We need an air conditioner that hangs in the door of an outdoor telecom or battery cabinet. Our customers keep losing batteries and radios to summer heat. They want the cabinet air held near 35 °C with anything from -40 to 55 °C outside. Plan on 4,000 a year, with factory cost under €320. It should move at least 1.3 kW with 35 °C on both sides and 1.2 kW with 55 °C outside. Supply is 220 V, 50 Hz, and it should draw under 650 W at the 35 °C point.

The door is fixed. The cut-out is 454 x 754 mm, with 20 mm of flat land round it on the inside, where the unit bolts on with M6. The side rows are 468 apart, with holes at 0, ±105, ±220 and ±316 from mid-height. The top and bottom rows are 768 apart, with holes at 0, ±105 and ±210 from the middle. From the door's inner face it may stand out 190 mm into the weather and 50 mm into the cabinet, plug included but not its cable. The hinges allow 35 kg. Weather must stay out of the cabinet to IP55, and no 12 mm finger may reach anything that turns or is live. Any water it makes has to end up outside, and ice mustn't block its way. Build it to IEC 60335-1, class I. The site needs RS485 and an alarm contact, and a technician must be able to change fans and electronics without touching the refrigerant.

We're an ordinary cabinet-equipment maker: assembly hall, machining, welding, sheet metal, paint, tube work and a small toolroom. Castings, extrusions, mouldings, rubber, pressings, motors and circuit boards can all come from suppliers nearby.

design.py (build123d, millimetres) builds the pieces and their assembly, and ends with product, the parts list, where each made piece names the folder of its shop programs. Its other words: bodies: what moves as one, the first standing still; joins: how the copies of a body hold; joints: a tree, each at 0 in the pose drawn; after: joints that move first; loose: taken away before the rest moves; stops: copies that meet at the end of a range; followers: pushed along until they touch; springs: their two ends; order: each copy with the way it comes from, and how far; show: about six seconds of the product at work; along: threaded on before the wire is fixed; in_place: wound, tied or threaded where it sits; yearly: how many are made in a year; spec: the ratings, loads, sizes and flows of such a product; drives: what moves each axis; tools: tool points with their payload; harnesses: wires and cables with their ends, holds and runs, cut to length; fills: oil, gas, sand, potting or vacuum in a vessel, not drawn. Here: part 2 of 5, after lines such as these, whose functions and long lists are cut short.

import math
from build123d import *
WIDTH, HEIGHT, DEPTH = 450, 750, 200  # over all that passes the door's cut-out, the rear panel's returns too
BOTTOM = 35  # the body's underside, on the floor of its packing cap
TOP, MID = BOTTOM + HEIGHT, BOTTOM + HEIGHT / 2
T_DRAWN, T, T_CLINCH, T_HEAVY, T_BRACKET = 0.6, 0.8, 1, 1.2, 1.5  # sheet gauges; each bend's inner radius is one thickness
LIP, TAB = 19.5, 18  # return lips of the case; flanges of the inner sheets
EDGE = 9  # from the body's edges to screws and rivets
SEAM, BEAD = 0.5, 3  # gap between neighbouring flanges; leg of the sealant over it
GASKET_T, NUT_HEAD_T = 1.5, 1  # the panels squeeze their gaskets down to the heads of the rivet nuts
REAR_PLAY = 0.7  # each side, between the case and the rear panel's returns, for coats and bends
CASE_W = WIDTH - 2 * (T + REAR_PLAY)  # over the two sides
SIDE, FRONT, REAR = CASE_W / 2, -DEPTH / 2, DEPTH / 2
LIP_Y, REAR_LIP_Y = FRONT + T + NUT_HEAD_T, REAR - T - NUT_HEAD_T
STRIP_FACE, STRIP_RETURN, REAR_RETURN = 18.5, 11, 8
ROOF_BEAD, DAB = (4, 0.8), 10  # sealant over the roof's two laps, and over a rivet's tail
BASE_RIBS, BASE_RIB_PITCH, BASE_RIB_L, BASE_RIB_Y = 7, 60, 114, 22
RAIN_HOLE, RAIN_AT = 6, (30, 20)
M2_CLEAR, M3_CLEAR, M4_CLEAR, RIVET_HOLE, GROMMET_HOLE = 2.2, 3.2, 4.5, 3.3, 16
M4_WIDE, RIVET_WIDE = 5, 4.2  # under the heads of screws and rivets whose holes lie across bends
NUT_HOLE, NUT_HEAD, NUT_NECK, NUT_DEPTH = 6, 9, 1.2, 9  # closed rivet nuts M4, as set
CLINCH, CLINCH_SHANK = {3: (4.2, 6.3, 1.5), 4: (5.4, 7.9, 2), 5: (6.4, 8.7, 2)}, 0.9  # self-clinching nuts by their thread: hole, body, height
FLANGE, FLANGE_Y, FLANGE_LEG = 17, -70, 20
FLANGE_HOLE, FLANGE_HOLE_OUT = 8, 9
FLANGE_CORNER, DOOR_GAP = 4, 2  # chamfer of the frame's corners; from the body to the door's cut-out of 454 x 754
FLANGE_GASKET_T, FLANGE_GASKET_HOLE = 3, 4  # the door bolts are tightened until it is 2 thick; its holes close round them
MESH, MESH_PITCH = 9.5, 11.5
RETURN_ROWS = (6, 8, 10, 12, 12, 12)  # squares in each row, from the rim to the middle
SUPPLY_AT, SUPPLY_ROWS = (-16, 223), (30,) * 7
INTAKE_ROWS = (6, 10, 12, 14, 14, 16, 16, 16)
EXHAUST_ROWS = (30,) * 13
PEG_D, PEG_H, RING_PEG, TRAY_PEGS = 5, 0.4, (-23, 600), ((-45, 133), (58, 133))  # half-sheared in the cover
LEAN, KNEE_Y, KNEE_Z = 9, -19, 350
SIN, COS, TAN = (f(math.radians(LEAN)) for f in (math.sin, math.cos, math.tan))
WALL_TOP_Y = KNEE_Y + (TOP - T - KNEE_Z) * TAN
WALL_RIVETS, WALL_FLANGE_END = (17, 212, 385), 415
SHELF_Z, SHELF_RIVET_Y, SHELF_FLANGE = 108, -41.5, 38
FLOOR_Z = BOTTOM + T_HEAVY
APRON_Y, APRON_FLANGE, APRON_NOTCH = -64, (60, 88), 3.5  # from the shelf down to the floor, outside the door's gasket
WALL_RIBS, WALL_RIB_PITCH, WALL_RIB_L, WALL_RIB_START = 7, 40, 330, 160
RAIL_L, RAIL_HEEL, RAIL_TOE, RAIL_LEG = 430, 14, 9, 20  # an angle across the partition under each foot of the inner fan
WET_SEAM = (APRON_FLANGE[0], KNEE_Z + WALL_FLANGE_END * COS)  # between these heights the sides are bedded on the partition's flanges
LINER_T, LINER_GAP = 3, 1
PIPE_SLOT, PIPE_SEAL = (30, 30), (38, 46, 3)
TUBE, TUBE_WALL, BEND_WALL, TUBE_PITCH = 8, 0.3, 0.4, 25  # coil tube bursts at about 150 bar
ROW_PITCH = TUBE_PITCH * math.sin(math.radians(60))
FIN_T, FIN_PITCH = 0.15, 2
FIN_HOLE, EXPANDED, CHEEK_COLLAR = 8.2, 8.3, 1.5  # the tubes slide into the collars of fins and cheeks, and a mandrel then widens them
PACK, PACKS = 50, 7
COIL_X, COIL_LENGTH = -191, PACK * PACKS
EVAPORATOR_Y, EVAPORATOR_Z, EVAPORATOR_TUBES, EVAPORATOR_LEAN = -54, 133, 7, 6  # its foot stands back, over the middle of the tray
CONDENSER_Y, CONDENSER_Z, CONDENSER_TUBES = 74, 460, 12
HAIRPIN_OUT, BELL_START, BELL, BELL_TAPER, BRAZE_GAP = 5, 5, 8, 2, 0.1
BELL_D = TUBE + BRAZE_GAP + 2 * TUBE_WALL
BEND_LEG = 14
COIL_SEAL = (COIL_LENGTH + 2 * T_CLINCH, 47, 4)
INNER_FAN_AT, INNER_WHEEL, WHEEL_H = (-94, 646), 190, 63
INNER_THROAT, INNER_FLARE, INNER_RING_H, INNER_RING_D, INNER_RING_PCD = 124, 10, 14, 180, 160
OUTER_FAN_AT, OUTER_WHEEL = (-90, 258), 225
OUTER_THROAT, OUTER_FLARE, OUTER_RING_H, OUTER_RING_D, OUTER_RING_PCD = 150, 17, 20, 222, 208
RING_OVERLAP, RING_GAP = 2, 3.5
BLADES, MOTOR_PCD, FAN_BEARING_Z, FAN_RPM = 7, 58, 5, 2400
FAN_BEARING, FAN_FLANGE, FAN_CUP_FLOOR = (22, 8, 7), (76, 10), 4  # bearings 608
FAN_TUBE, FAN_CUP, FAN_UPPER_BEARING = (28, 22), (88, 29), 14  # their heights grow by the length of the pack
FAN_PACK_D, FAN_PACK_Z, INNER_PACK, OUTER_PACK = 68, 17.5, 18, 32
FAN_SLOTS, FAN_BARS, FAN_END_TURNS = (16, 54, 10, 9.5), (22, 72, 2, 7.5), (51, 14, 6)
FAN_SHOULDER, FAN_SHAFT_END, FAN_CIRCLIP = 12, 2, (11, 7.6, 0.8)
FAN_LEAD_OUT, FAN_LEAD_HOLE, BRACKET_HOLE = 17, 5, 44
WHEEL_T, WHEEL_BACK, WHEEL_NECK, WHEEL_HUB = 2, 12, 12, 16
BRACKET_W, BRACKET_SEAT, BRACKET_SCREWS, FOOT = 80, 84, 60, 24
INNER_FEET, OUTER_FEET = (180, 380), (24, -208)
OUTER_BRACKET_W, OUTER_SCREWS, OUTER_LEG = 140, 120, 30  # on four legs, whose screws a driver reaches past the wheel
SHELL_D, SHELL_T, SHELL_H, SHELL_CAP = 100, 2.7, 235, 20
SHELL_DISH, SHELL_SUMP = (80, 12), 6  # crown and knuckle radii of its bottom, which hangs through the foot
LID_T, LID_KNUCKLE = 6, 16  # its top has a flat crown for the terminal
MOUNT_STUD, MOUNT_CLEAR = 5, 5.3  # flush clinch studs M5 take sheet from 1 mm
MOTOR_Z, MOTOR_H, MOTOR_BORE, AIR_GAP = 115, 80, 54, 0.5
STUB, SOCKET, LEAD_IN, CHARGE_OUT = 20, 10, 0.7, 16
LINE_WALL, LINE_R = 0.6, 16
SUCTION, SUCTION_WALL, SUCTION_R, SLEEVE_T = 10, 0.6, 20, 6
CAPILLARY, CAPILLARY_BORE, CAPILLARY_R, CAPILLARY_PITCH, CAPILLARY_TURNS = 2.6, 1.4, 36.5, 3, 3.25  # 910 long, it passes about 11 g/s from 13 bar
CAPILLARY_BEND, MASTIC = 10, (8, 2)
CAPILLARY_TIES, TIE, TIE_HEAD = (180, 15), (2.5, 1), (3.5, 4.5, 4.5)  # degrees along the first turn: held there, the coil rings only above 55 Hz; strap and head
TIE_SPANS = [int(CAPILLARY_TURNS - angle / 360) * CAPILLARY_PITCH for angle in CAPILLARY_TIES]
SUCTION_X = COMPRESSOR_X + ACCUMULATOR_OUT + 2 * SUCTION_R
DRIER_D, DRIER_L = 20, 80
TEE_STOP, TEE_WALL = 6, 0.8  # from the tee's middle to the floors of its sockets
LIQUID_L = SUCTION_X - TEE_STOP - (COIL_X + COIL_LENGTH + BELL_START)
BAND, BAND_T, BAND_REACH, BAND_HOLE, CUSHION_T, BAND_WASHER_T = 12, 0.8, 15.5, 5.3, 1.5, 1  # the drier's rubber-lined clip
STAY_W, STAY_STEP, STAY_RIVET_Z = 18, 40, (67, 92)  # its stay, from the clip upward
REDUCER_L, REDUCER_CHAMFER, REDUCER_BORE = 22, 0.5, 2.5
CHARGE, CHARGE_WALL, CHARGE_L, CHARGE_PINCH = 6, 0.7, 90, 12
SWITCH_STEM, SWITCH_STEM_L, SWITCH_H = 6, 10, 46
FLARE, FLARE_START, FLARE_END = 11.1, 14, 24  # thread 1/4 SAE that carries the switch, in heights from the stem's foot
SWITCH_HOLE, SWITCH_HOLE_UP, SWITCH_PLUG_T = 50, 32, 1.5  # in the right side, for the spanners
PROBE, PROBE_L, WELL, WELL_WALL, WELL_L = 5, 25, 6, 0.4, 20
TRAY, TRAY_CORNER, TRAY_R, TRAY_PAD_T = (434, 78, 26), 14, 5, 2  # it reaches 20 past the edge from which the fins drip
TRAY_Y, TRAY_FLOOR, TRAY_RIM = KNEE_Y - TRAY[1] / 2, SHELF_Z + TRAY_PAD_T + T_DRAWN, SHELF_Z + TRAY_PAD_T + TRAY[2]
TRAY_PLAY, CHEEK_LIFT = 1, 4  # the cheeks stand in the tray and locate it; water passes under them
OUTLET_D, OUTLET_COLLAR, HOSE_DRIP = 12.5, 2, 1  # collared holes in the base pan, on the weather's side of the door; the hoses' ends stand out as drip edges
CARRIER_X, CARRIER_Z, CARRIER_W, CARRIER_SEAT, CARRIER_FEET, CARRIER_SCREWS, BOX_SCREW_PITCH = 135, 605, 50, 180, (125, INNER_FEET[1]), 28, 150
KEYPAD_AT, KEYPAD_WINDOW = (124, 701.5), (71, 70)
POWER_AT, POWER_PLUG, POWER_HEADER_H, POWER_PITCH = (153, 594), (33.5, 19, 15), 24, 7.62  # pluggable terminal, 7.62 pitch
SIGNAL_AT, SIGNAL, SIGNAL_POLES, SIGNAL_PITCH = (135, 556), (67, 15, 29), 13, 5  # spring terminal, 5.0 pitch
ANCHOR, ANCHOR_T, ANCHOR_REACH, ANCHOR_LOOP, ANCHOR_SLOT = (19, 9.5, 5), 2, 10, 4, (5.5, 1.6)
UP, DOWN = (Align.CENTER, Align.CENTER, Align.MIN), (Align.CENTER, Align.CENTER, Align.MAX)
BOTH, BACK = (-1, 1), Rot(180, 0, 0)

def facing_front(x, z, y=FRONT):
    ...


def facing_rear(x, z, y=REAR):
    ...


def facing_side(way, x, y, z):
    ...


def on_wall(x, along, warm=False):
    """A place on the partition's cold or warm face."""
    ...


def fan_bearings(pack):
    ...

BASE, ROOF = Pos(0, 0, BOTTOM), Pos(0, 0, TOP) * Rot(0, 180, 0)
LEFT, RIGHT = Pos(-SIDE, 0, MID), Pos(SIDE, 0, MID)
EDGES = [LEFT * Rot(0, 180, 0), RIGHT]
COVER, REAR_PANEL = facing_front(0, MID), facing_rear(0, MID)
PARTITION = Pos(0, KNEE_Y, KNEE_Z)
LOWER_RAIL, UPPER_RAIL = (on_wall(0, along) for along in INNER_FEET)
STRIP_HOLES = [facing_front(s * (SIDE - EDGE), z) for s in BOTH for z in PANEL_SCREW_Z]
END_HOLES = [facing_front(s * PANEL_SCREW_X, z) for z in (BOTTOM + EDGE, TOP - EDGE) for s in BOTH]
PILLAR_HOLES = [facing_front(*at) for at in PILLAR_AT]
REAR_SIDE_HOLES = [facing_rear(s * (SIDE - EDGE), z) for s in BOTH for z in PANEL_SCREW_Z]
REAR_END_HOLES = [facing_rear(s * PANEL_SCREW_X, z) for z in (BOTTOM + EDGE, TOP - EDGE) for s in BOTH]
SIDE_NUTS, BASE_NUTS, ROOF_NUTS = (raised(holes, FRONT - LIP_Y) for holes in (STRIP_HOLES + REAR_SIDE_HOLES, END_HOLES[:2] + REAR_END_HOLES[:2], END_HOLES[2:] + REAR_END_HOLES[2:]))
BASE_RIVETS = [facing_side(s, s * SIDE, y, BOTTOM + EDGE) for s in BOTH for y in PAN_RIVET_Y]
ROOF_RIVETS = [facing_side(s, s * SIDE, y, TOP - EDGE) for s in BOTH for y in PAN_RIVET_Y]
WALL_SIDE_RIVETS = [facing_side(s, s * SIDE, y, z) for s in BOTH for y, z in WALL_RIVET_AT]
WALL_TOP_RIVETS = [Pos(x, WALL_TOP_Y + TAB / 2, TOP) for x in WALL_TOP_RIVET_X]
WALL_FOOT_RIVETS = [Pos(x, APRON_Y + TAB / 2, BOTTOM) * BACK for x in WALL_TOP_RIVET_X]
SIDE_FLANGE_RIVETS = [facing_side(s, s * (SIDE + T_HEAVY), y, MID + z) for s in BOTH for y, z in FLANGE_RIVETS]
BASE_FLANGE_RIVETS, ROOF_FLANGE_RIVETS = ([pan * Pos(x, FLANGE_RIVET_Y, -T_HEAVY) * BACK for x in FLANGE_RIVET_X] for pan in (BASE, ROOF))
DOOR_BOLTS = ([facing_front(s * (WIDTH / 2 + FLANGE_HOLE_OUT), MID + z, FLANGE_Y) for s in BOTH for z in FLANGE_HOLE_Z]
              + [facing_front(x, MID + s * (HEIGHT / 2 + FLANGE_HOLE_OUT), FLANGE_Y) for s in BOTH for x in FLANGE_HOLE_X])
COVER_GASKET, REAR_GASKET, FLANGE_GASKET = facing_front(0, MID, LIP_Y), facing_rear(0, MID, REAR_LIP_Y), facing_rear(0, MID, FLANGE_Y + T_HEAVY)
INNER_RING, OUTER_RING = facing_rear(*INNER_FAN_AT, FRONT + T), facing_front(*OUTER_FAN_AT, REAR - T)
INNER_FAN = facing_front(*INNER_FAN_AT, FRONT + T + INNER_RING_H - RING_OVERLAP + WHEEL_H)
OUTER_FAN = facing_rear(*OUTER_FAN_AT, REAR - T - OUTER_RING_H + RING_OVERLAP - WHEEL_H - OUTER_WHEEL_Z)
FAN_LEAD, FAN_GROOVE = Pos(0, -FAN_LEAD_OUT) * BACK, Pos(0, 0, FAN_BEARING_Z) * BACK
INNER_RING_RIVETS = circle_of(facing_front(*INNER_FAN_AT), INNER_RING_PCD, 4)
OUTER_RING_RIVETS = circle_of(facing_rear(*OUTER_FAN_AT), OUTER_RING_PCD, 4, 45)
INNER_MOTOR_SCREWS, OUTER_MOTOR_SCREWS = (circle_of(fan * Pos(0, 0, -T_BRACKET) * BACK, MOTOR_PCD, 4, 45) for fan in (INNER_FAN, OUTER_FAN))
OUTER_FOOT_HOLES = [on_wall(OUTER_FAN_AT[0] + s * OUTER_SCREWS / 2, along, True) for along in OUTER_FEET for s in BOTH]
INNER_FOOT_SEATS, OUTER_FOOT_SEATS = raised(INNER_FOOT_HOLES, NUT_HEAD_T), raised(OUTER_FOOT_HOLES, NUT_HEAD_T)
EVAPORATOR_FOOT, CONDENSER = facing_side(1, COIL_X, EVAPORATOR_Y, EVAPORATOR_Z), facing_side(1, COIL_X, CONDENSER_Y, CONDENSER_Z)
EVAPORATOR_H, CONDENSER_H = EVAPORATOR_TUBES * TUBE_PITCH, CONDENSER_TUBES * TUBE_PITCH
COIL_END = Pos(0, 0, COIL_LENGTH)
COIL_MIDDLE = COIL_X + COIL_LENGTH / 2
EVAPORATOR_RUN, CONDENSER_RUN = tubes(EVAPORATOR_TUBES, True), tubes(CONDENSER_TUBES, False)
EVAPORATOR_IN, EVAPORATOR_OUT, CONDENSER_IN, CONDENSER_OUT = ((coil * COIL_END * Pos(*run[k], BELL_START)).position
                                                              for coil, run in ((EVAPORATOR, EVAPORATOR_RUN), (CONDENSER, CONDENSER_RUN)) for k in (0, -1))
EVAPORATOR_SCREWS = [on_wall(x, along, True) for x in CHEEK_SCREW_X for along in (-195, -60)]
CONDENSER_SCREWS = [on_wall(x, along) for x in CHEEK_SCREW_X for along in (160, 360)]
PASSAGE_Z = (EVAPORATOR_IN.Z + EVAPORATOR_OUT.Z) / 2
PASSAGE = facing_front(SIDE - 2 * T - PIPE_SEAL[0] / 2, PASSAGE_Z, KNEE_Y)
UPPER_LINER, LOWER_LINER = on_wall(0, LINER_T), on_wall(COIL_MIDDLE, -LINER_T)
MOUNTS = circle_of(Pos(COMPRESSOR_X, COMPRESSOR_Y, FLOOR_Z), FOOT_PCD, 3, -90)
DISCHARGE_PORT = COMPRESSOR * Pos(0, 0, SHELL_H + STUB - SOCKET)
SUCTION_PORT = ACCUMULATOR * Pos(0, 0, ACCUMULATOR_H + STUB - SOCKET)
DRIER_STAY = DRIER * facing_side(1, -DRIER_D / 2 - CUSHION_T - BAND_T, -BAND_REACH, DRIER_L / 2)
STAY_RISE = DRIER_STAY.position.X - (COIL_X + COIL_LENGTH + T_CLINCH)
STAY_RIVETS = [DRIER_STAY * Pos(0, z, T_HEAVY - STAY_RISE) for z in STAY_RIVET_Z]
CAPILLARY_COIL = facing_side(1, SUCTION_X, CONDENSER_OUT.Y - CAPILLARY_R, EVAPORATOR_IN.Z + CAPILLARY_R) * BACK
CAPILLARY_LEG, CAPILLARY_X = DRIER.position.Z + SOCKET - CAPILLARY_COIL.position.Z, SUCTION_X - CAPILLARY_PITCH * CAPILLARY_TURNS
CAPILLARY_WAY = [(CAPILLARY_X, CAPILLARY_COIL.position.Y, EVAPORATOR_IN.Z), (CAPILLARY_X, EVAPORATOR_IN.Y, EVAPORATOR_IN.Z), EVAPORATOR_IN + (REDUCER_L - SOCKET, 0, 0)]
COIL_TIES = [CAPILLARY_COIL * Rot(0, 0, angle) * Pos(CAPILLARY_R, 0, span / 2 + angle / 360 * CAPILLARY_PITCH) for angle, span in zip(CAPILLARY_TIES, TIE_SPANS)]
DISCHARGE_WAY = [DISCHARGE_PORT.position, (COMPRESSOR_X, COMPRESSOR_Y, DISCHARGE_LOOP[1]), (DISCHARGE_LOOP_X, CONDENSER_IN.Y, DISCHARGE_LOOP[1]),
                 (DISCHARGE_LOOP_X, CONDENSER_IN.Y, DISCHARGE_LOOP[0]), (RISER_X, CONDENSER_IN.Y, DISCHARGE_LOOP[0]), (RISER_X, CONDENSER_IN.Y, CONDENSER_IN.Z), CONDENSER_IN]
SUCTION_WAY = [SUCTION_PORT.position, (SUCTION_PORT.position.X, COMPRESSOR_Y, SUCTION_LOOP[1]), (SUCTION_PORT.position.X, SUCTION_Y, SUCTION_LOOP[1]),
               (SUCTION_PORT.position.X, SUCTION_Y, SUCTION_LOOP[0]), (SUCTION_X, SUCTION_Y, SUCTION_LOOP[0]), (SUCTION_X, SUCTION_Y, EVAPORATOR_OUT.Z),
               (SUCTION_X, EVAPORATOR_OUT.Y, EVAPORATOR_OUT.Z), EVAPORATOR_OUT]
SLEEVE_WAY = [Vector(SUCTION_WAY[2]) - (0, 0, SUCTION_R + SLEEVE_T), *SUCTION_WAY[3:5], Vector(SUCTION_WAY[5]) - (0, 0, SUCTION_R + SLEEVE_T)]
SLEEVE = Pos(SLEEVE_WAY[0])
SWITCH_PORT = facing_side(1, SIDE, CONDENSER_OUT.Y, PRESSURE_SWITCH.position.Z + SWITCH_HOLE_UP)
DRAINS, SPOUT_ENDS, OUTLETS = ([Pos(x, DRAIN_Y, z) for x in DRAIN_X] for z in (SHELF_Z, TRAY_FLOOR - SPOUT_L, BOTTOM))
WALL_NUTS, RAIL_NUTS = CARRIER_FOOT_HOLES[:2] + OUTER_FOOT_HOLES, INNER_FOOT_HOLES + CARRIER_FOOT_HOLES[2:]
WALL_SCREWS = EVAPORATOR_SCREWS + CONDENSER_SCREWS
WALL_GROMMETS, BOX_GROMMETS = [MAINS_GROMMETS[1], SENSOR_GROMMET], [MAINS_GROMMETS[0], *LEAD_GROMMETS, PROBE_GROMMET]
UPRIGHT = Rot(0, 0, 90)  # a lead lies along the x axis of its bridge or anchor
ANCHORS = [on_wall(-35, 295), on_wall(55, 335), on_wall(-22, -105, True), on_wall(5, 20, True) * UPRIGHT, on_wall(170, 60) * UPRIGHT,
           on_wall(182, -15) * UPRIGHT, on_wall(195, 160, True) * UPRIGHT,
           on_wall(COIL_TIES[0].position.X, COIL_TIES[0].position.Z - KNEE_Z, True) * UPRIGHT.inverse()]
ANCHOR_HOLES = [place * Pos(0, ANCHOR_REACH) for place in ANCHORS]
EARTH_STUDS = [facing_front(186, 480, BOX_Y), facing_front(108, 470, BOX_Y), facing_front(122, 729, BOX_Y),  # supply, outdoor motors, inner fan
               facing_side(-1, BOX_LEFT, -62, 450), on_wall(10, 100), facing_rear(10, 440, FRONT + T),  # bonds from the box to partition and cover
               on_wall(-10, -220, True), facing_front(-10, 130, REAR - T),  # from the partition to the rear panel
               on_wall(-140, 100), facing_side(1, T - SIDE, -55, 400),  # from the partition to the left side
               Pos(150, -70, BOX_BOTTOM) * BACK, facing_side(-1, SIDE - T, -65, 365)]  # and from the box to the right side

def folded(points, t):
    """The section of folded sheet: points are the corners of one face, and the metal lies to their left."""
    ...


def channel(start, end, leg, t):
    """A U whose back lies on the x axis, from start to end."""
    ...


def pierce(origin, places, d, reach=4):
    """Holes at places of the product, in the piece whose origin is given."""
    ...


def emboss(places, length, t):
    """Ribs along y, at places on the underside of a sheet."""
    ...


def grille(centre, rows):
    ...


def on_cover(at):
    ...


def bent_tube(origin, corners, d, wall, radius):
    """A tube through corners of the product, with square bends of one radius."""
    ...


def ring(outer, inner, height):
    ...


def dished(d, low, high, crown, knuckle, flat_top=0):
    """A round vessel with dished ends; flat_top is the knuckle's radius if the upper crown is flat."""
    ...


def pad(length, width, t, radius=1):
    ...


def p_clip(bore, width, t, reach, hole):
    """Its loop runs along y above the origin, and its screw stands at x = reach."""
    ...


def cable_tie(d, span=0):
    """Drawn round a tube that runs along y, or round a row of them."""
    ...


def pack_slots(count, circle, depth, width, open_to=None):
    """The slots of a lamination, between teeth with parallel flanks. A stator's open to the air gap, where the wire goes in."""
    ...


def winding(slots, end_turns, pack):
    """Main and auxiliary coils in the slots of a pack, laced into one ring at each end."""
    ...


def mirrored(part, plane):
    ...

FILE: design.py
# Case

def make_cover():
    with BuildPart() as cover:
        with BuildSketch():
            Rectangle(CASE_W - 2, HEIGHT - 1)
            with Locations(on_cover(KEYPAD_AT)):
                RectangleRounded(*KEYPAD_WINDOW, 5, mode=Mode.SUBTRACT)
            for at, size in ((POWER_AT, POWER_PLUG), (SIGNAL_AT, SIGNAL)):
                with Locations(on_cover(at)):
                    Rectangle(size[0] + 2.5, size[1] + 2.5, mode=Mode.SUBTRACT)
        extrude(amount=-T)
        pierce(COVER, STRIP_HOLES + END_HOLES + PILLAR_HOLES, M4_WIDE)
        pierce(COVER, INNER_RING_RIVETS, RIVET_HOLE)
        with Locations(*[on_cover(at) for at in (RING_PEG, *TRAY_PEGS)]):
            Cylinder(PEG_D / 2, T + PEG_H, align=DOWN)
            Cylinder(PEG_D / 2, PEG_H, align=DOWN, mode=Mode.SUBTRACT)
        with Locations(*grille(on_cover(INNER_FAN_AT), RETURN_ROWS), *grille(on_cover(SUPPLY_AT), SUPPLY_ROWS)):
            Box(MESH, MESH, 4 * T, mode=Mode.SUBTRACT)
    return cover.part


def make_right_edge_strip():
    with BuildPart() as strip:
        extrude(folded([(0, FRONT + STRIP_RETURN), (0, FRONT), (-STRIP_FACE, FRONT)], T), amount=HEIGHT / 2, both=True)
        pierce(RIGHT, STRIP_HOLES[3:], M4_WIDE)
    return strip.part


def make_left_edge_strip():
    return mirrored(make_right_edge_strip(), Plane.YZ)


def case_side():
    with BuildPart() as side:
        extrude(folded([(-LIP, LIP_Y), (0, LIP_Y), (0, REAR_LIP_Y), (-LIP, REAR_LIP_Y)], T), amount=HEIGHT / 2, both=True)
        pierce(RIGHT, BASE_RIVETS + ROOF_RIVETS + SIDE_FLANGE_RIVETS, RIVET_HOLE)
        pierce(RIGHT, WALL_SIDE_RIVETS, RIVET_WIDE)
        pierce(RIGHT, SIDE_NUTS, NUT_HOLE)
    return side.part


def make_left_side():
    return mirrored(case_side(), Plane.YZ)


def make_right_side():  # with the way to the pressure switch
    with BuildPart() as side:
        add(case_side())
        pierce(RIGHT, [SWITCH_PORT], SWITCH_HOLE)
    return side.part


def make_switch_plug():  # pushed in from outside, no thicker than the rear panel's returns stand out
    r = SWITCH_HOLE / 2
    with BuildPart() as plug:
        with BuildSketch(Plane.XZ):
            Polygon((0, SWITCH_PLUG_T), (0, 0), (r - 3, 0), (r - 3, -T - 2), (r - 0.5, -T - 2), (r + 1.5, -T), (r, -T), (r, 0), (r + 2.5, 0), (r + 2.5, SWITCH_PLUG_T), align=None)
        revolve(axis=Axis.Z)
    return plug.part


def pan(t):
    """Base or top: its end flanges lie inside the sides, its long ones flush with their lips."""
    with BuildPart() as part:
        extrude(Plane.XZ.offset(-LIP_Y - 2 * t) * channel(T - SIDE, SIDE - T, LIP, t), amount=REAR_LIP_Y - LIP_Y - 4 * t, dir=(0, 1, 0))
        extrude(Plane.YZ * channel(LIP_Y, REAR_LIP_Y, LIP, t), amount=SIDE - LIP - SEAM, both=True)
        pierce(BASE, BASE_RIVETS + BASE_FLANGE_RIVETS, RIVET_HOLE)
        pierce(BASE, BASE_NUTS, NUT_HOLE)
    return part.part


def make_base_pan():
    with BuildPart() as base:
        add(pan(T_HEAVY))
        pierce(BASE, MOUNTS, MOUNT_STUD)  # for the compressor's clinch studs
        pierce(BASE, WALL_FOOT_RIVETS, RIVET_WIDE)
        with Locations(*[BASE.inverse() * place for place in OUTLETS]):
            Cylinder((OUTLET_D + T_HEAVY) / 2, T_HEAVY + OUTLET_COLLAR, align=UP)
            Hole(OUTLET_D / 2)  # the drain hoses pass here
        emboss([Pos((k - (BASE_RIBS - 1) / 2) * BASE_RIB_PITCH, BASE_RIB_Y) for k in range(BASE_RIBS)], BASE_RIB_L, T_HEAVY)
        with Locations(RAIN_AT), GridLocations(2 * BASE_RIB_PITCH, 0, 3, 1):
            Hole(RAIN_HOLE / 2)  # rain leaves the warm side here
    return base.part


def make_top_pan():
    with BuildPart() as top:
        add(pan(T))
        pierce(ROOF, WALL_TOP_RIVETS, RIVET_WIDE)
    return top.part


def make_rear_panel():  # intake low, exhaust high
    half = SIDE + REAR_PLAY + T
    with BuildPart() as panel:
        extrude(Plane.XZ * folded([(half, -REAR_RETURN), (half, 0), (-half, 0), (-half, -REAR_RETURN)], T), amount=HEIGHT / 2, both=True)
        pierce(REAR_PANEL, REAR_SIDE_HOLES + REAR_END_HOLES, M4_WIDE)
        pierce(REAR_PANEL, OUTER_RING_RIVETS, RIVET_HOLE)
        with Locations(*grille((-OUTER_FAN_AT[0], OUTER_FAN_AT[1] - MID), INTAKE_ROWS),
                       *grille((-COIL_MIDDLE, CONDENSER_Z + CONDENSER_H / 2 - MID), EXHAUST_ROWS)):
            Box(MESH, MESH, 4 * T, mode=Mode.SUBTRACT)
    return panel.part


def make_side_flange():
    back = FLANGE_Y + T_HEAVY
    with BuildPart() as angle:
        extrude(folded([(WIDTH / 2 + FLANGE - SIDE, back), (0, back), (0, back - FLANGE_LEG)], T_HEAVY), amount=HEIGHT / 2, both=True)
        pierce(RIGHT, DOOR_BOLTS, FLANGE_HOLE)
        pierce(RIGHT, SIDE_FLANGE_RIVETS, RIVET_HOLE)
    return angle.part


def make_end_flange():
    back, relief = FLANGE_Y + T_HEAVY, 2 * T_HEAVY
    with BuildPart() as angle:
        extrude(Plane.YZ * folded([(back, -FLANGE), (back, 0), (back - FLANGE_LEG, 0)], T_HEAVY), amount=SIDE - T_HEAVY, both=True)
        with BuildSketch(Plane.XZ.offset(-back)) as face:
            with Locations((0, -FLANGE / 2)):
                Rectangle(WIDTH + 2 * FLANGE, FLANGE)  # its ends close the frame's corners
            chamfer(face.vertices().group_by(Axis.Y)[0], FLANGE_CORNER)
            Rectangle(CASE_W, 2 * relief, mode=Mode.SUBTRACT)
        extrude(amount=T_HEAVY)
        pierce(BASE, DOOR_BOLTS, FLANGE_HOLE)
        pierce(BASE, BASE_FLANGE_RIVETS, RIVET_HOLE)
    return angle.part


def make_flange_gasket():
    with BuildPart() as gasket:
        with BuildSketch() as frame:
            Rectangle(WIDTH + 2 * FLANGE, HEIGHT + 2 * FLANGE)
            chamfer(frame.vertices(), FLANGE_CORNER)
            Rectangle(WIDTH + 2 * DOOR_GAP, HEIGHT + 2 * DOOR_GAP, mode=Mode.SUBTRACT)
        extrude(amount=FLANGE_GASKET_T)
        pierce(FLANGE_GASKET, DOOR_BOLTS, FLANGE_GASKET_HOLE, 6)
    return gasket.part


def make_flange_sealant():  # fills the heel between flange and case, where rain would pass the gasket by
    sheets = [LEFT * make_left_side(), RIGHT * make_right_side(), BASE * pan(T_HEAVY), ROOF * pan(T),
              *[place * make_side_flange() for place in EDGES], *[place * make_end_flange() for place in (BASE, ROOF)]]
    with BuildPart() as bead:
        with BuildSketch(FLANGE_GASKET):
            Rectangle(WIDTH + 2 * DOOR_GAP, HEIGHT + 2 * DOOR_GAP)
            RectangleRounded(CASE_W - 2 * T, HEIGHT, 2 * T_HEAVY, mode=Mode.SUBTRACT)
        extrude(amount=T_HEAVY, both=True)
        with BuildSketch(FLANGE_GASKET):  # the roof's laps are shut from outside, all along
            with Locations((0, HEIGHT / 2)), GridLocations(CASE_W - ROOF_BEAD[0], 0, 2, 1):
                Trapezoid(*ROOF_BEAD, 45, align=(Align.CENTER, Align.MIN))
        extrude(amount=REAR_LIP_Y - 2 * T - FLANGE_Y - T_HEAVY)
        for sheet in sheets:
            add(sheet, mode=Mode.SUBTRACT)
    return bead.part


def make_cover_gasket():
    with BuildPart() as gasket:
        with BuildSketch():
            Rectangle(CASE_W - 2, HEIGHT - 2)
            Rectangle(CASE_W - 2 * LIP, HEIGHT - 2 * LIP, mode=Mode.SUBTRACT)
        extrude(amount=GASKET_T)
        pierce(COVER_GASKET, STRIP_HOLES + END_HOLES, NUT_HEAD + SEAM)
    return gasket.part


def make_rear_gasket():  # keeps the panel from drumming, and the fan's air from passing round it
    return make_cover_gasket()


def make_partition():  # leans back above the knee, steps forward under the drip tray, and stands on the base pan
    half, apron, shelf, floor = SIDE - T, APRON_Y - KNEE_Y, SHELF_Z - KNEE_Z, FLOOR_Z - KNEE_Z
    top = Vector(WALL_TOP_Y - KNEE_Y, TOP - T - KNEE_Z)
    flanged = [(on_wall(0, 3, True) * Pos(0, 0, -T), WALL_FLANGE_END - 3),
               (on_wall(0, shelf + 3) * Pos(0, 0, -T), -shelf - 6),
               (Pos(0, SHELF_RIVET_Y - SHELF_FLANGE / 2, SHELF_Z) * Rot(0, 180, 0), SHELF_FLANGE),
               (facing_rear(0, APRON_FLANGE[0], APRON_Y), APRON_FLANGE[1] - APRON_FLANGE[0])]
    with BuildPart() as wall:
        extrude(Plane.YZ * folded([top + (TAB, 0), top, (0, 0), (0, shelf), (apron, shelf), (apron, floor), (apron + TAB, floor)], T), amount=half - 2 * T, both=True)
        for start, length in flanged:  # the side flanges
            edge = PARTITION.inverse() * start
            extrude(edge * (Plane.XZ * channel(-half, half, TAB, T)), amount=length, dir=edge.y_axis.direction)
        with Locations(*[(s * SIDE, apron, floor) for s in BOTH]):
            Box(2 * APRON_NOTCH, 3 * TAB, 2 * LIP, mode=Mode.SUBTRACT)  # room for the base pan's end flanges
        with Locations((half, 0, PASSAGE_Z - KNEE_Z)):
            Box(2 * PIPE_SLOT[0], 4 * T, PIPE_SLOT[1], mode=Mode.SUBTRACT)  # the pipes slide in from the side
            Box(4 * T, 2 * TAB, PIPE_SEAL[1], mode=Mode.SUBTRACT)
        pierce(PARTITION, WALL_SIDE_RIVETS + WALL_TOP_RIVETS + WALL_FOOT_RIVETS + ANCHOR_HOLES, RIVET_HOLE)
        pierce(PARTITION, WALL_SCREWS, M4_WIDE)
        pierce(PARTITION, WALL_GROMMETS + DRAINS, GROMMET_HOLE)
        pierce(PARTITION, WALL_NUTS + RAIL_NUTS, NUT_HOLE)
        ribs = [PARTITION.inverse() * on_wall(COIL_MIDDLE, WALL_RIB_START + k * WALL_RIB_PITCH) * BACK * UPRIGHT for k in range(WALL_RIBS)]
        emboss(ribs, WALL_RIB_L, T)  # between the condenser's cheeks, so that the sheet doesn't drum
    return wall.part


def fan_rail(origin, way):
    """It takes the inner fan's shaking to the partition's side flanges; its leg stands on the side away from the fan."""
    section = [(-way * RAIL_TOE, 0), (way * RAIL_HEEL, 0), (way * RAIL_HEEL, RAIL_LEG)]
    with BuildPart() as rail:
        extrude(Plane.YZ * folded(section[::way], T), amount=RAIL_L / 2, both=True)
        pierce(origin, RAIL_NUTS, NUT_HOLE)
    return rail.part


def make_lower_rail():
    return fan_rail(LOWER_RAIL, -1)


def make_upper_rail():  # the box carrier hangs on it too
    return fan_rail(UPPER_RAIL, 1)


def make_upper_liner():
    with BuildPart() as liner:
        with BuildSketch():
            Rectangle(CASE_W - 3 * BEAD, WALL_FLANGE_END + TAB, align=(Align.CENTER, Align.MIN))
            with Locations((CARRIER_X, CARRIER_FEET[0] - LINER_T)):
                RectangleRounded(CARRIER_W + 4, FOOT + 10, 2, mode=Mode.SUBTRACT)
            with Locations(*[(0, along + way * (RAIL_HEEL - RAIL_TOE) / 2 - LINER_T) for along, way in zip(INNER_FEET, BOTH)]):
                RectangleRounded(RAIL_L + LINER_GAP, RAIL_HEEL + RAIL_TOE + 2 * LINER_GAP, LINER_GAP, mode=Mode.SUBTRACT)
        extrude(amount=LINER_T)
        pierce(UPPER_LINER, CONDENSER_SCREWS + OUTER_FOOT_HOLES, 12)
        pierce(UPPER_LINER, [*WALL_GROMMETS, EARTH_STUDS[4], EARTH_STUDS[8], *[place * Pos(0, ANCHOR_REACH / 2) for place in ANCHORS]], 26)
    return liner.part


def make_lower_liner():
    with BuildPart() as liner:
        with BuildSketch():
            Rectangle(COIL_LENGTH - 2, KNEE_Z - LINER_T - TRAY_RIM - TRAY_PLAY, align=(Align.CENTER, Align.MAX))
            with Locations((OUTER_FAN_AT[0] - COIL_MIDDLE, OUTER_FEET[1] + LINER_T)), GridLocations(OUTER_SCREWS, 0, 2, 1):
                Rectangle(12, 12, mode=Mode.SUBTRACT)  # notches for the rivet nuts
        extrude(amount=LINER_T)
        pierce(LOWER_LINER, ANCHOR_HOLES, 12)
    return liner.part


def make_pipe_seal():  # the fitter slits it from its edge, and sticks it over the partition's slot
    with BuildPart() as seal:
        add(pad(*PIPE_SEAL))
        pierce(PASSAGE, [facing_front(SUCTION_X, EVAPORATOR_OUT.Z, KNEE_Y)], SUCTION - 0.5)
        pierce(PASSAGE, [facing_front(CAPILLARY_X, EVAPORATOR_IN.Z, KNEE_Y)], CAPILLARY - 0.5)
    return seal.part


def seam_bead(low, high, lap=()):
    """Sealant inside the right side, between two heights: along the partition's edge, and along a pan's lap."""
    wall = [(WALL_TOP_Y, TOP - T), (KNEE_Y, KNEE_Z), (KNEE_Y, SHELF_Z), (APRON_Y, SHELF_Z), (APRON_Y, FLOOR_Z)]
    with BuildPart() as bead:
        with BuildSketch(Plane.YZ.offset(SIDE - T - BEAD)):
            for seam in (wall, lap):
                for start, end in zip(seam, seam[1:]):
                    SlotCenterPoint((Vector(start) + Vector(end)) / 2, end, 2 * BEAD)
            with Locations((0, (low + high) / 2)):
                Rectangle(DEPTH, high - low, mode=Mode.INTERSECT)
        extrude(amount=BEAD)
    return bead.part


def make_left_seam_sealant():  # laid on the partition's bare edge, over its open corners; the side is riveted onto it while it is wet
    with BuildPart() as bead:
        add(mirrored(seam_bead(*WET_SEAM), Plane.YZ))
        add(PARTITION * make_partition(), mode=Mode.SUBTRACT)
    return bead.part


def make_right_seam_sealant():  # likewise, and past the pipe seal
    with BuildPart() as bead:
        add(seam_bead(*WET_SEAM))
        for part in (PARTITION * make_partition(), PASSAGE * make_pipe_seal()):
            add(part, mode=Mode.SUBTRACT)
    return bead.part


def pan_sealant(end, corner, sheet):
    """A bead across the case in the corner of partition and pan, with such an end at each side."""
    half = SIDE - T
    with BuildPart() as bead:
        add(end)
        with Locations(facing_side(1, 0, *corner)):
            Cylinder(BEAD, half, align=UP)
        mirror(about=Plane.YZ)
        with BuildSketch(facing_rear(0, FLOOR_Z, LIP_Y + T)):  # the room inside the case
            RectangleRounded(2 * half, HEIGHT - T_HEAVY - T, T_HEAVY, align=(Align.CENTER, Align.MIN))
        extrude(amount=DEPTH, mode=Mode.INTERSECT)
        for part in (LEFT * make_left_side(), RIGHT * make_right_side(), PARTITION * make_partition(), sheet):
            add(part, mode=Mode.SUBTRACT)
    return bead.part


def make_roof_seam_sealant():  # laid from the open front into the ends of the sides' beads, before fan and box go in
    lap = [(LIP_Y + T, TOP), (LIP_Y + T, TOP - LIP), (WALL_TOP_Y - LIP * TAN, TOP - LIP)]
    return pan_sealant(seam_bead(WET_SEAM[1], TOP, lap), (WALL_TOP_Y, TOP - T), ROOF * pan(T))


def make_floor_seam_sealant():  # likewise, through the opening under the tray
    lap = [(LIP_Y + T, BOTTOM), (LIP_Y + T, BOTTOM + LIP), (APRON_Y, BOTTOM + LIP)]
    with BuildPart() as end:
        add(seam_bead(BOTTOM, WET_SEAM[0], lap))
        with Locations((SIDE - T, APRON_Y, FLOOR_Z)):  # wider over the apron's notch
            Box(4 * BEAD, 2 * BEAD, WET_SEAM[0] - FLOOR_Z, align=UP)
    return pan_sealant(end.part, (APRON_Y, FLOOR_Z), BASE * pan(T_HEAVY))


def make_rivet_sealant():  # a dab over the tail shuts the gap round the shank
    with BuildPart() as dab:
        Sphere(DAB / 2, 0, 90, align=UP)
        add(Pos(0, 0, -T) * BACK * make_rivet(T), mode=Mode.SUBTRACT)
    return dab.part


# Fans

def saddle(origin, seat, width, t, screws):
    """A strap bracket: its seat's face lies at the origin."""
    ends = [[(origin.inverse() * foot * Pos(0, s * FOOT / 2)).position for s in BOTH] for foot in screws[::2]]
    low, high = sorted([[(p.Y, p.Z) for p in end] for end in ends])
    with BuildPart() as bracket:
        extrude(Plane.YZ * folded([*low, (-seat / 2, -t), (seat / 2, -t), *high], t), amount=width / 2, both=True)
        pierce(origin, screws, M4_WIDE)
    return bracket.part


def fan_bracket(origin, width, screws, feet):
    with BuildPart() as bracket:
        add(saddle(origin, BRACKET_SEAT, width, T_BRACKET, feet))
        pierce(origin, screws, M4_CLEAR)
        pierce(origin, [origin], BRACKET_HOLE)  # the motor's lead comes through
    return bracket.part


def make_inner_fan_bracket():
    return fan_bracket(INNER_FAN, BRACKET_W, INNER_MOTOR_SCREWS, INNER_FOOT_SEATS)


def make_outer_fan_bracket():
    with BuildPart() as bracket:
        add(fan_bracket(OUTER_FAN, OUTER_BRACKET_W, OUTER_MOTOR_SCREWS, OUTER_FOOT_SEATS))
        with PolarLocations(FAN_FLANGE[0] / 2, 2, 90):
            Box(OUTER_WHEEL, OUTER_BRACKET_W - 2 * OUTER_LEG, DEPTH, align=(Align.MIN, Align.CENTER, Align.CENTER), mode=Mode.SUBTRACT)
    return bracket.part


def inlet_ring(throat, flare, height, outer, t):
    r = throat / 2
    with BuildPart() as bell:
        with BuildSketch(Plane.XZ) as profile:
            Polygon((r, 0), (outer / 2, 0), (outer / 2, t), (r + t, t), (r + t, height), (r, height), align=None)
            fillet(profile.vertices().sort_by_distance((r + t, t))[0], flare)
            fillet(profile.vertices().sort_by_distance((r, 0))[0], flare + t)
        revolve(axis=Axis.Z)
    return bell.part


def make_inner_inlet_ring():
    with BuildPart() as bell:
        add(inlet_ring(INNER_THROAT, INNER_FLARE, INNER_RING_H, INNER_RING_D, T_DRAWN))
        pierce(INNER_RING, INNER_RING_RIVETS, RIVET_HOLE)
        pierce(INNER_RING, [facing_front(*RING_PEG)], PEG_D + 0.5)
    return bell.part


def make_outer_inlet_ring():
    with BuildPart() as bell:
        add(inlet_ring(OUTER_THROAT, OUTER_FLARE, OUTER_RING_H, OUTER_RING_D, T_DRAWN))
        pierce(OUTER_RING, OUTER_RING_RIVETS, RIVET_HOLE)
    return bell.part


def make_fan_stator(pack):  # frame 68: flange with four M4 on 58, and bearing tube
    outer, _, width = FAN_BEARING
    (lower, upper), top = fan_bearings(pack), FAN_TUBE[1] + pack
    with BuildPart() as stator:
        for d, h in (FAN_FLANGE, (FAN_TUBE[0], top)):
            Cylinder(d / 2, h, align=UP)
        with Locations((0, 0, top)):
            CounterBoreHole(outer / 2 - 1.5, outer / 2, top - upper, top - lower)
        with Locations((0, 0, lower + width)):
            Cylinder(outer / 2, lower + width, align=DOWN, mode=Mode.SUBTRACT)  # this bearing and the circlip go in from the back
        with PolarLocations(MOTOR_PCD / 2, 4, 45):
            Cylinder(2, 8, align=UP, mode=Mode.SUBTRACT)
        with Locations(FAN_LEAD):
            Cylinder(FAN_LEAD_HOLE / 2, FAN_FLANGE[1], align=DOWN, mode=Mode.SUBTRACT)  # the lead's way to the winding
    return stator.part


def make_fan_stator_pack(pack):  # insulated laminations of 0.5, pressed on the bearing tube
    with BuildPart() as core:
        add(ring(FAN_PACK_D, FAN_TUBE[0], pack))
        extrude(pack_slots(*FAN_SLOTS, open_to=FAN_PACK_D), amount=pack, mode=Mode.SUBTRACT)
    return core.part


def make_fan_winding(pack):
    return winding(FAN_SLOTS, FAN_END_TURNS, pack)


def make_fan_rotor_pack(pack):  # insulated laminations of 0.5
    with BuildPart() as core:
        add(ring(FAN_CUP[0], FAN_PACK_D + 2 * AIR_GAP, pack))
        extrude(pack_slots(*FAN_BARS), amount=pack, mode=Mode.SUBTRACT)
    return core.part


def make_fan_rotor(pack):  # cup and cage, cast in one through the laminations and round the shaft
    d, top = FAN_CUP[0], FAN_CUP[1] + pack
    with BuildPart() as rotor:
        with Locations((0, 0, top)):
            Cylinder(d / 2, top - WHEEL_BACK, align=DOWN)
        fillet(rotor.edges().group_by(Axis.Z)[-1], 2 * FAN_CUP_FLOOR)
        Cylinder(FAN_PACK_D / 2 + AIR_GAP, top - FAN_CUP_FLOOR, align=UP, mode=Mode.SUBTRACT)
        with Locations((0, 0, FAN_PACK_Z)):
            add(make_fan_rotor_pack(pack), mode=Mode.SUBTRACT)
        with Locations((0, 0, top)):
            Cylinder(FAN_SHOULDER / 2, top - fan_bearings(pack)[1] - FAN_BEARING[2], align=DOWN)
            Cylinder(FAN_BEARING[1] / 2, top - FAN_SHAFT_END, align=DOWN)
        with Locations(FAN_GROOVE):
            add(make_fan_circlip(), mode=Mode.SUBTRACT)
    return rotor.part


def fan_wheel(diameter, height, throat):
    """Hub, back plate, blades and shroud; it turns clockwise, seen from the inlet."""
    r, eye, hub, rim, t = diameter / 2, throat / 2 + RING_GAP, FAN_CUP[0] / 2, height - WHEEL_NECK, WHEEL_T
    with BuildPart() as wheel:
        with BuildSketch(Plane.XY.offset(WHEEL_BACK)):
            with BuildLine(mode=Mode.PRIVATE) as camber:
                ThreePointArc(*[Vector(radius, 0).rotate(Axis.Z, angle) for radius, angle in ((eye - 6, 0), ((eye + r) / 2 - 4, 24), (r - t, 42))])
            with PolarLocations(0, BLADES):
                SlotArc(camber.edge(), t)
        extrude(amount=rim - WHEEL_BACK)
        with BuildSketch(Plane.XZ) as profile:
            for bore, low, high in ((hub, WHEEL_BACK, WHEEL_BACK + WHEEL_HUB), (eye, rim, height)):
                Polygon((bore, low), (r, low), (r, low + t), (bore + t, low + t), (bore + t, high), (bore, high), align=None)
                fillet(profile.vertices().sort_by_distance((bore + t, low + t))[0], 3 * t)
            fillet(profile.vertices().sort_by_distance((eye, rim))[0], 4 * t)
        revolve(axis=Axis.Z)
    return wheel.part


def make_inner_fan_wheel():
    return fan_wheel(INNER_WHEEL, WHEEL_H, INNER_THROAT)


def make_outer_fan_wheel():
    return fan_wheel(OUTER_WHEEL, WHEEL_H, OUTER_THROAT)


def make_fan_bearing():
    return ring(*FAN_BEARING)


def make_fan_circlip():  # takes the wheel's pull toward its inlet
    return ring(*FAN_CIRCLIP)


# Coils

def fin_pack(run):
    height = len(run) / 2 * TUBE_PITCH
    with BuildPart() as pack:
        with Locations(*[(0, height / 2, k * FIN_PITCH) for k in range(round(PACK / FIN_PITCH))]):
            Box(2 * ROW_PITCH, height, FIN_T, align=UP)
        with Locations(*run):
            Cylinder(FIN_HOLE / 2 + FIN_T, PACK, align=UP)
            Cylinder(FIN_HOLE / 2, PACK, align=UP, mode=Mode.SUBTRACT)
    return pack.part


def make_evaporator_fins():
    return fin_pack(EVAPORATOR_RUN)


def make_condenser_fins():
    return fin_pack(CONDENSER_RUN)


def u_tube(end, crown, wall=TUBE_WALL):
    return bent_tube(Pos(), [(0, 0, end), (0, 0, crown), (TUBE_PITCH, 0, crown), (TUBE_PITCH, 0, end)], TUBE, wall, TUBE_PITCH / 2)


def make_hairpin():  # as expanded into fins and cheeks, with both ends belled
    root, seat, mouth, thinned = -T_CLINCH - CHEEK_COLLAR - BELL_TAPER, COIL_LENGTH + BELL_START, BELL_D / 2, TUBE_WALL * TUBE / EXPANDED
    rows = [(root, TUBE / 2, TUBE_WALL), (root + BELL_TAPER, EXPANDED / 2, thinned), (seat - BELL_TAPER, EXPANDED / 2, thinned), (seat, mouth, TUBE_WALL), (seat + BELL, mouth, TUBE_WALL)]
    with BuildPart() as leg:
        with BuildSketch(Plane.XZ):
            Polygon(*[(r, z) for z, r, _ in rows], *[(r - wall, z) for z, r, wall in reversed(rows)], align=None)
        revolve(axis=Axis.Z)
    with BuildPart() as hairpin:
        add(u_tube(root, -HAIRPIN_OUT - TUBE_PITCH / 2))
        with Locations((0, 0), (TUBE_PITCH, 0)):
            add(leg.part)
    return hairpin.part


def make_return_bend():
    return u_tube(0, BEND_LEG + TUBE_PITCH / 2, BEND_WALL)


def cheek(coil, outline, run, flange, length, screws, rivets=()):
    """A coil's right end plate, with a collar for each tube. Its flange runs up the partition from the plane given."""
    with BuildPart() as plate:
        with BuildSketch():
            Polygon(*outline, align=None)
        extrude(amount=T_CLINCH)
        with Locations(*run):
            Cylinder((FIN_HOLE + T_CLINCH) / 2, T_CLINCH + CHEEK_COLLAR, align=UP)
            Hole(FIN_HOLE / 2)
        extrude(flange * folded([(0, TAB), (0, 0), (4 * T_CLINCH, 0)], T_CLINCH), amount=length, dir=flange.z_dir)
        pierce(coil * COIL_END, screws, CLINCH[4][0])
        if rivets:
            pierce(coil * COIL_END, rivets, RIVET_HOLE)
    return plate.part

def make_evaporator_right_cheek():  # reaches from cover to partition, and down into the tray
    wall, edge, lip = (y - EVAPORATOR_Y for y in (KNEE_Y, FRONT + T + SEAM, KNEE_Y - TRAY[1] + T + TRAY_PLAY))
    foot, step = (z - EVAPORATOR_Z for z in (TRAY_FLOOR + CHEEK_LIFT, TRAY_RIM + TRAY_PLAY))
    root, lean = wall - 2 * T_CLINCH, math.radians(EVAPORATOR_LEAN)
    top = [(x, (EVAPORATOR_H + SEAM) / math.cos(lean) + x * math.tan(lean)) for x in (root, edge)]
    run = [Vector(at).rotate(Axis.Z, EVAPORATOR_LEAN) for at in EVAPORATOR_RUN]
    return cheek(EVAPORATOR_FOOT, [(root, foot), *top, (edge, step), (lip, step), (lip, foot)], run,
                 Plane((wall, step + 4, 0), x_dir=(-1, 0, 0), z_dir=(0, 1, 0)), EVAPORATOR_H - 8, EVAPORATOR_SCREWS)


def make_evaporator_left_cheek():
    return mirrored(make_evaporator_right_cheek(), Plane.XY)


def condenser_cheek(rivets=()):
    wall, edge = KNEE_Y + (CONDENSER_Z - KNEE_Z) * TAN + T / COS - CONDENSER_Y, REAR - T - SEAM - CONDENSER_Y
    root, slope, low, high = wall + 2 * T_CLINCH / COS, Vector(SIN, COS), -SEAM, CONDENSER_H + SEAM
    return cheek(CONDENSER, [(root + low * TAN, low), (edge, low), (edge, high), (root + high * TAN, high)], CONDENSER_RUN,
                 Plane(Vector(wall, 0) + slope * 4, x_dir=(COS, -SIN, 0), z_dir=-slope), 8 - CONDENSER_H, CONDENSER_SCREWS, rivets)


def make_condenser_right_cheek():  # carries the drier's stay
    return condenser_cheek(STAY_RIVETS)


def make_condenser_left_cheek():
    return mirrored(condenser_cheek(), Plane.XY)


def make_coil_seal():  # keeps the air from passing round the fins
    return pad(*COIL_SEAL)


# Pipework

def make_discharge_line():
    return bent_tube(DISCHARGE_PORT, DISCHARGE_WAY, TUBE, LINE_WALL, LINE_R)


def make_liquid_line():  # one from the condenser to the tee, one from there to the drier
    return ring(TUBE, TUBE - 2 * LINE_WALL, LIQUID_L)


def make_switch_tee():  # each tube stops on the floor of its socket
    arms = ((Pos(), SWITCH_STEM), (BACK, TUBE), (Rot(0, -90, 0), TUBE))
    with BuildPart() as tee:
        Sphere(TEE_STOP)
        for way, d in arms:
            with Locations(way):
                Cylinder((d + BRAZE_GAP) / 2 + TEE_WALL, TEE_STOP + BELL, align=UP)
        Sphere(TUBE / 2, mode=Mode.SUBTRACT)
        for way, d in arms:
            with Locations(way * Pos(0, 0, TEE_STOP + BELL)):
                CounterBoreHole(d / 2 - LINE_WALL, (d + BRAZE_GAP) / 2, BELL, TEE_STOP + BELL)
    return tee.part


def make_suction_line():  # its end goes over the evaporator's last bell
    return bent_tube(SUCTION_PORT, SUCTION_WAY, SUCTION, SUCTION_WALL, SUCTION_R)


def make_suction_sleeve():
    return bent_tube(SLEEVE, SLEEVE_WAY, SUCTION + 2 * SLEEVE_T, SLEEVE_T, SUCTION_R)


def make_capillary():
    with BuildSketch(Plane.XZ) as section:
        with Locations((CAPILLARY_R, 0)):
            Circle(CAPILLARY / 2)
            Circle(CAPILLARY_BORE / 2, mode=Mode.SUBTRACT)
    with BuildLine() as turns:
        Helix(CAPILLARY_PITCH, CAPILLARY_PITCH * CAPILLARY_TURNS, CAPILLARY_R)
    with BuildPart() as tube:
        sweep(section.sketch, path=turns.line, is_frenet=True)
        extrude(section.sketch, amount=CAPILLARY_LEG, dir=(0, -1, 0))
        add(bent_tube(CAPILLARY_COIL, CAPILLARY_WAY, CAPILLARY, (CAPILLARY - CAPILLARY_BORE) / 2, CAPILLARY_BEND))
    return tube.part


def make_mastic(span):  # wrapped round the turns, so that they can't ring or chafe
    with BuildPart() as wrap:
        with BuildSketch(Plane.XZ):
            for across, mode in ((CAPILLARY + 2 * MASTIC[1], Mode.ADD), (CAPILLARY, Mode.SUBTRACT)):
                SlotOverall(span + across, across, 90, mode=mode)
        extrude(amount=MASTIC[0] / 2, both=True)
    return wrap.part


def make_capillary_tie():
    return cable_tie(CAPILLARY + 2 * MASTIC[1], TIE_SPANS[1])


def make_anchor_tie():  # round the wrapped turns and the loop of the anchor on the partition
    r = CAPILLARY / 2 + MASTIC[1]
    slot = COIL_TIES[0].position.Y - KNEE_Y - T - ANCHOR_T - ANCHOR_SLOT[1]
    with BuildPart() as tie:
        with BuildSketch(Plane.XZ):
            for more, mode in ((TIE[1], Mode.ADD), (0, Mode.SUBTRACT)):
                SlotOverall(TIE_SPANS[0] + 2 * (r + more), 2 * (r + more), 90, mode=mode)
                Rectangle(slot + more, ANCHOR_LOOP + 2 * more, align=(Align.MIN, Align.CENTER), mode=mode)
        extrude(amount=TIE[0] / 2, both=True)
        with Locations((-r - TIE[1] / 2, 0)):
            Box(*TIE_HEAD, align=(Align.MAX, Align.CENTER, Align.CENTER))
    return tie.part


def make_inlet_reducer():  # the capillary stops on the step of its bore
    with BuildPart() as reducer:
        Cylinder(TUBE / 2, REDUCER_L, align=UP)
        chamfer(reducer.edges().filter_by(GeomType.CIRCLE), REDUCER_CHAMFER)
        with Locations((0, 0, REDUCER_L)):
            CounterBoreHole(REDUCER_BORE / 2, (CAPILLARY + BRAZE_GAP) / 2, SOCKET)
    return reducer.part


def make_charging_tube():  # pinched flat and brazed shut after charging
    flat, blend, width = CHARGE_PINCH, 1.2 * CHARGE, math.pi * (CHARGE - CHARGE_WALL) / 2 + CHARGE_WALL
    with BuildPart() as tube:
        add(ring(CHARGE, CHARGE - 2 * CHARGE_WALL, CHARGE_L - flat - blend))
        with BuildSketch(Plane.XY.offset(CHARGE_L - flat - blend)):
            Circle(CHARGE / 2)
        with BuildSketch(Plane.XY.offset(CHARGE_L - flat)) as pinch:
            SlotOverall(width, 2 * CHARGE_WALL)
        loft()
        with BuildSketch(Plane.XY.offset(CHARGE_L - flat - blend)):
            Circle(CHARGE / 2 - CHARGE_WALL)
        with BuildSketch(Plane.XY.offset(CHARGE_L - flat)):
            SlotOverall(width - 2 * CHARGE_WALL, BRAZE_GAP)
        loft(mode=Mode.SUBTRACT)
        extrude(pinch.sketch, amount=flat)
    return tube.part


def make_sensor_well():
    return ring(WELL, WELL - 2 * WELL_WALL, WELL_L)


def make_filter_drier():  # spun copper shell
    r, small, large = DRIER_D / 2, (CAPILLARY + BRAZE_GAP) / 2, (TUBE + BRAZE_GAP) / 2
    inside = [(small, 0), (small, SOCKET), (r - 0.7, 2 * SOCKET), (r - 0.7, DRIER_L - 2 * SOCKET), (large, DRIER_L - SOCKET), (large, DRIER_L)]
    with BuildPart() as drier:
        with BuildSketch(Plane.XZ):
            Polygon(*[(x + 0.7, z) for x, z in inside], *reversed(inside), align=None)
        revolve(axis=Axis.Z)
    return drier.part


def make_drier_core():
    with BuildPart() as core:
        add(ring(DRIER_D - 1.4, 2, DRIER_L - 4 * SOCKET))
        with PolarLocations(5, 6):
            Hole(1)
    return core.part


def make_drier_stay():  # reaches down from the condenser's cheek; the clip is screwed on at its origin
    bends = [(-EDGE, -T_HEAVY), (STAY_STEP, -T_HEAVY), (STAY_STEP, -STAY_RISE), (STAY_RIVET_Z[1] + EDGE, -STAY_RISE)]
    with BuildPart() as stay:
        extrude(Plane.YZ * folded(bends, T_HEAVY), amount=STAY_W / 2, both=True)
        pierce(DRIER_STAY, [DRIER_STAY], CLINCH[5][0])
        pierce(DRIER_STAY, STAY_RIVETS, RIVET_HOLE)
    return stay.part


def make_drier_clip():
    return p_clip(DRIER_D + 2 * CUSHION_T, BAND, BAND_T, BAND_REACH, BAND_HOLE)


def make_drier_cushion():
    return ring(DRIER_D + 2 * CUSHION_T, DRIER_D, BAND)


def make_switch_valve():  # its core goes in after brazing; the switch opens it, and it shuts again when the switch comes off
    with BuildPart() as valve:
        Cylinder(SWITCH_STEM / 2, SWITCH_STEM_L, align=UP)
        with BuildSketch(Plane.XY.offset(SWITCH_STEM_L)):
            RegularPolygon(7, 6, major_radius=False)
        extrude(amount=FLARE_START - SWITCH_STEM_L)
        with Locations((0, 0, FLARE_START)):
            Cylinder(FLARE / 2, FLARE_END - FLARE_START, align=UP)
        Hole(1)
    return valve.part


def make_pressure_switch():  # heights from the foot of its valve's stem
    mouth, neck = FLARE_START + 1, FLARE_END + 2
    with BuildPart() as switch:
        with BuildSketch(Plane.XY.offset(mouth)):
            RegularPolygon(8.5, 6, major_radius=False)
        extrude(amount=neck - mouth)
        with Locations((0, 0, neck)):
            Cylinder(11, 9, align=UP)
            Cylinder(8, SWITCH_H - neck, align=UP)
        with Locations((0, 0, FLARE_END)):
            Cylinder(FLARE / 2, FLARE_END, align=DOWN, mode=Mode.SUBTRACT)
            Cylinder(1, 8, mode=Mode.SUBTRACT)
    return switch.part


# Compressor, bought as one sealed unit

def compressor_can():
    return dished(SHELL_D, -SHELL_SUMP, SHELL_H, *SHELL_DISH, LID_KNUCKLE)
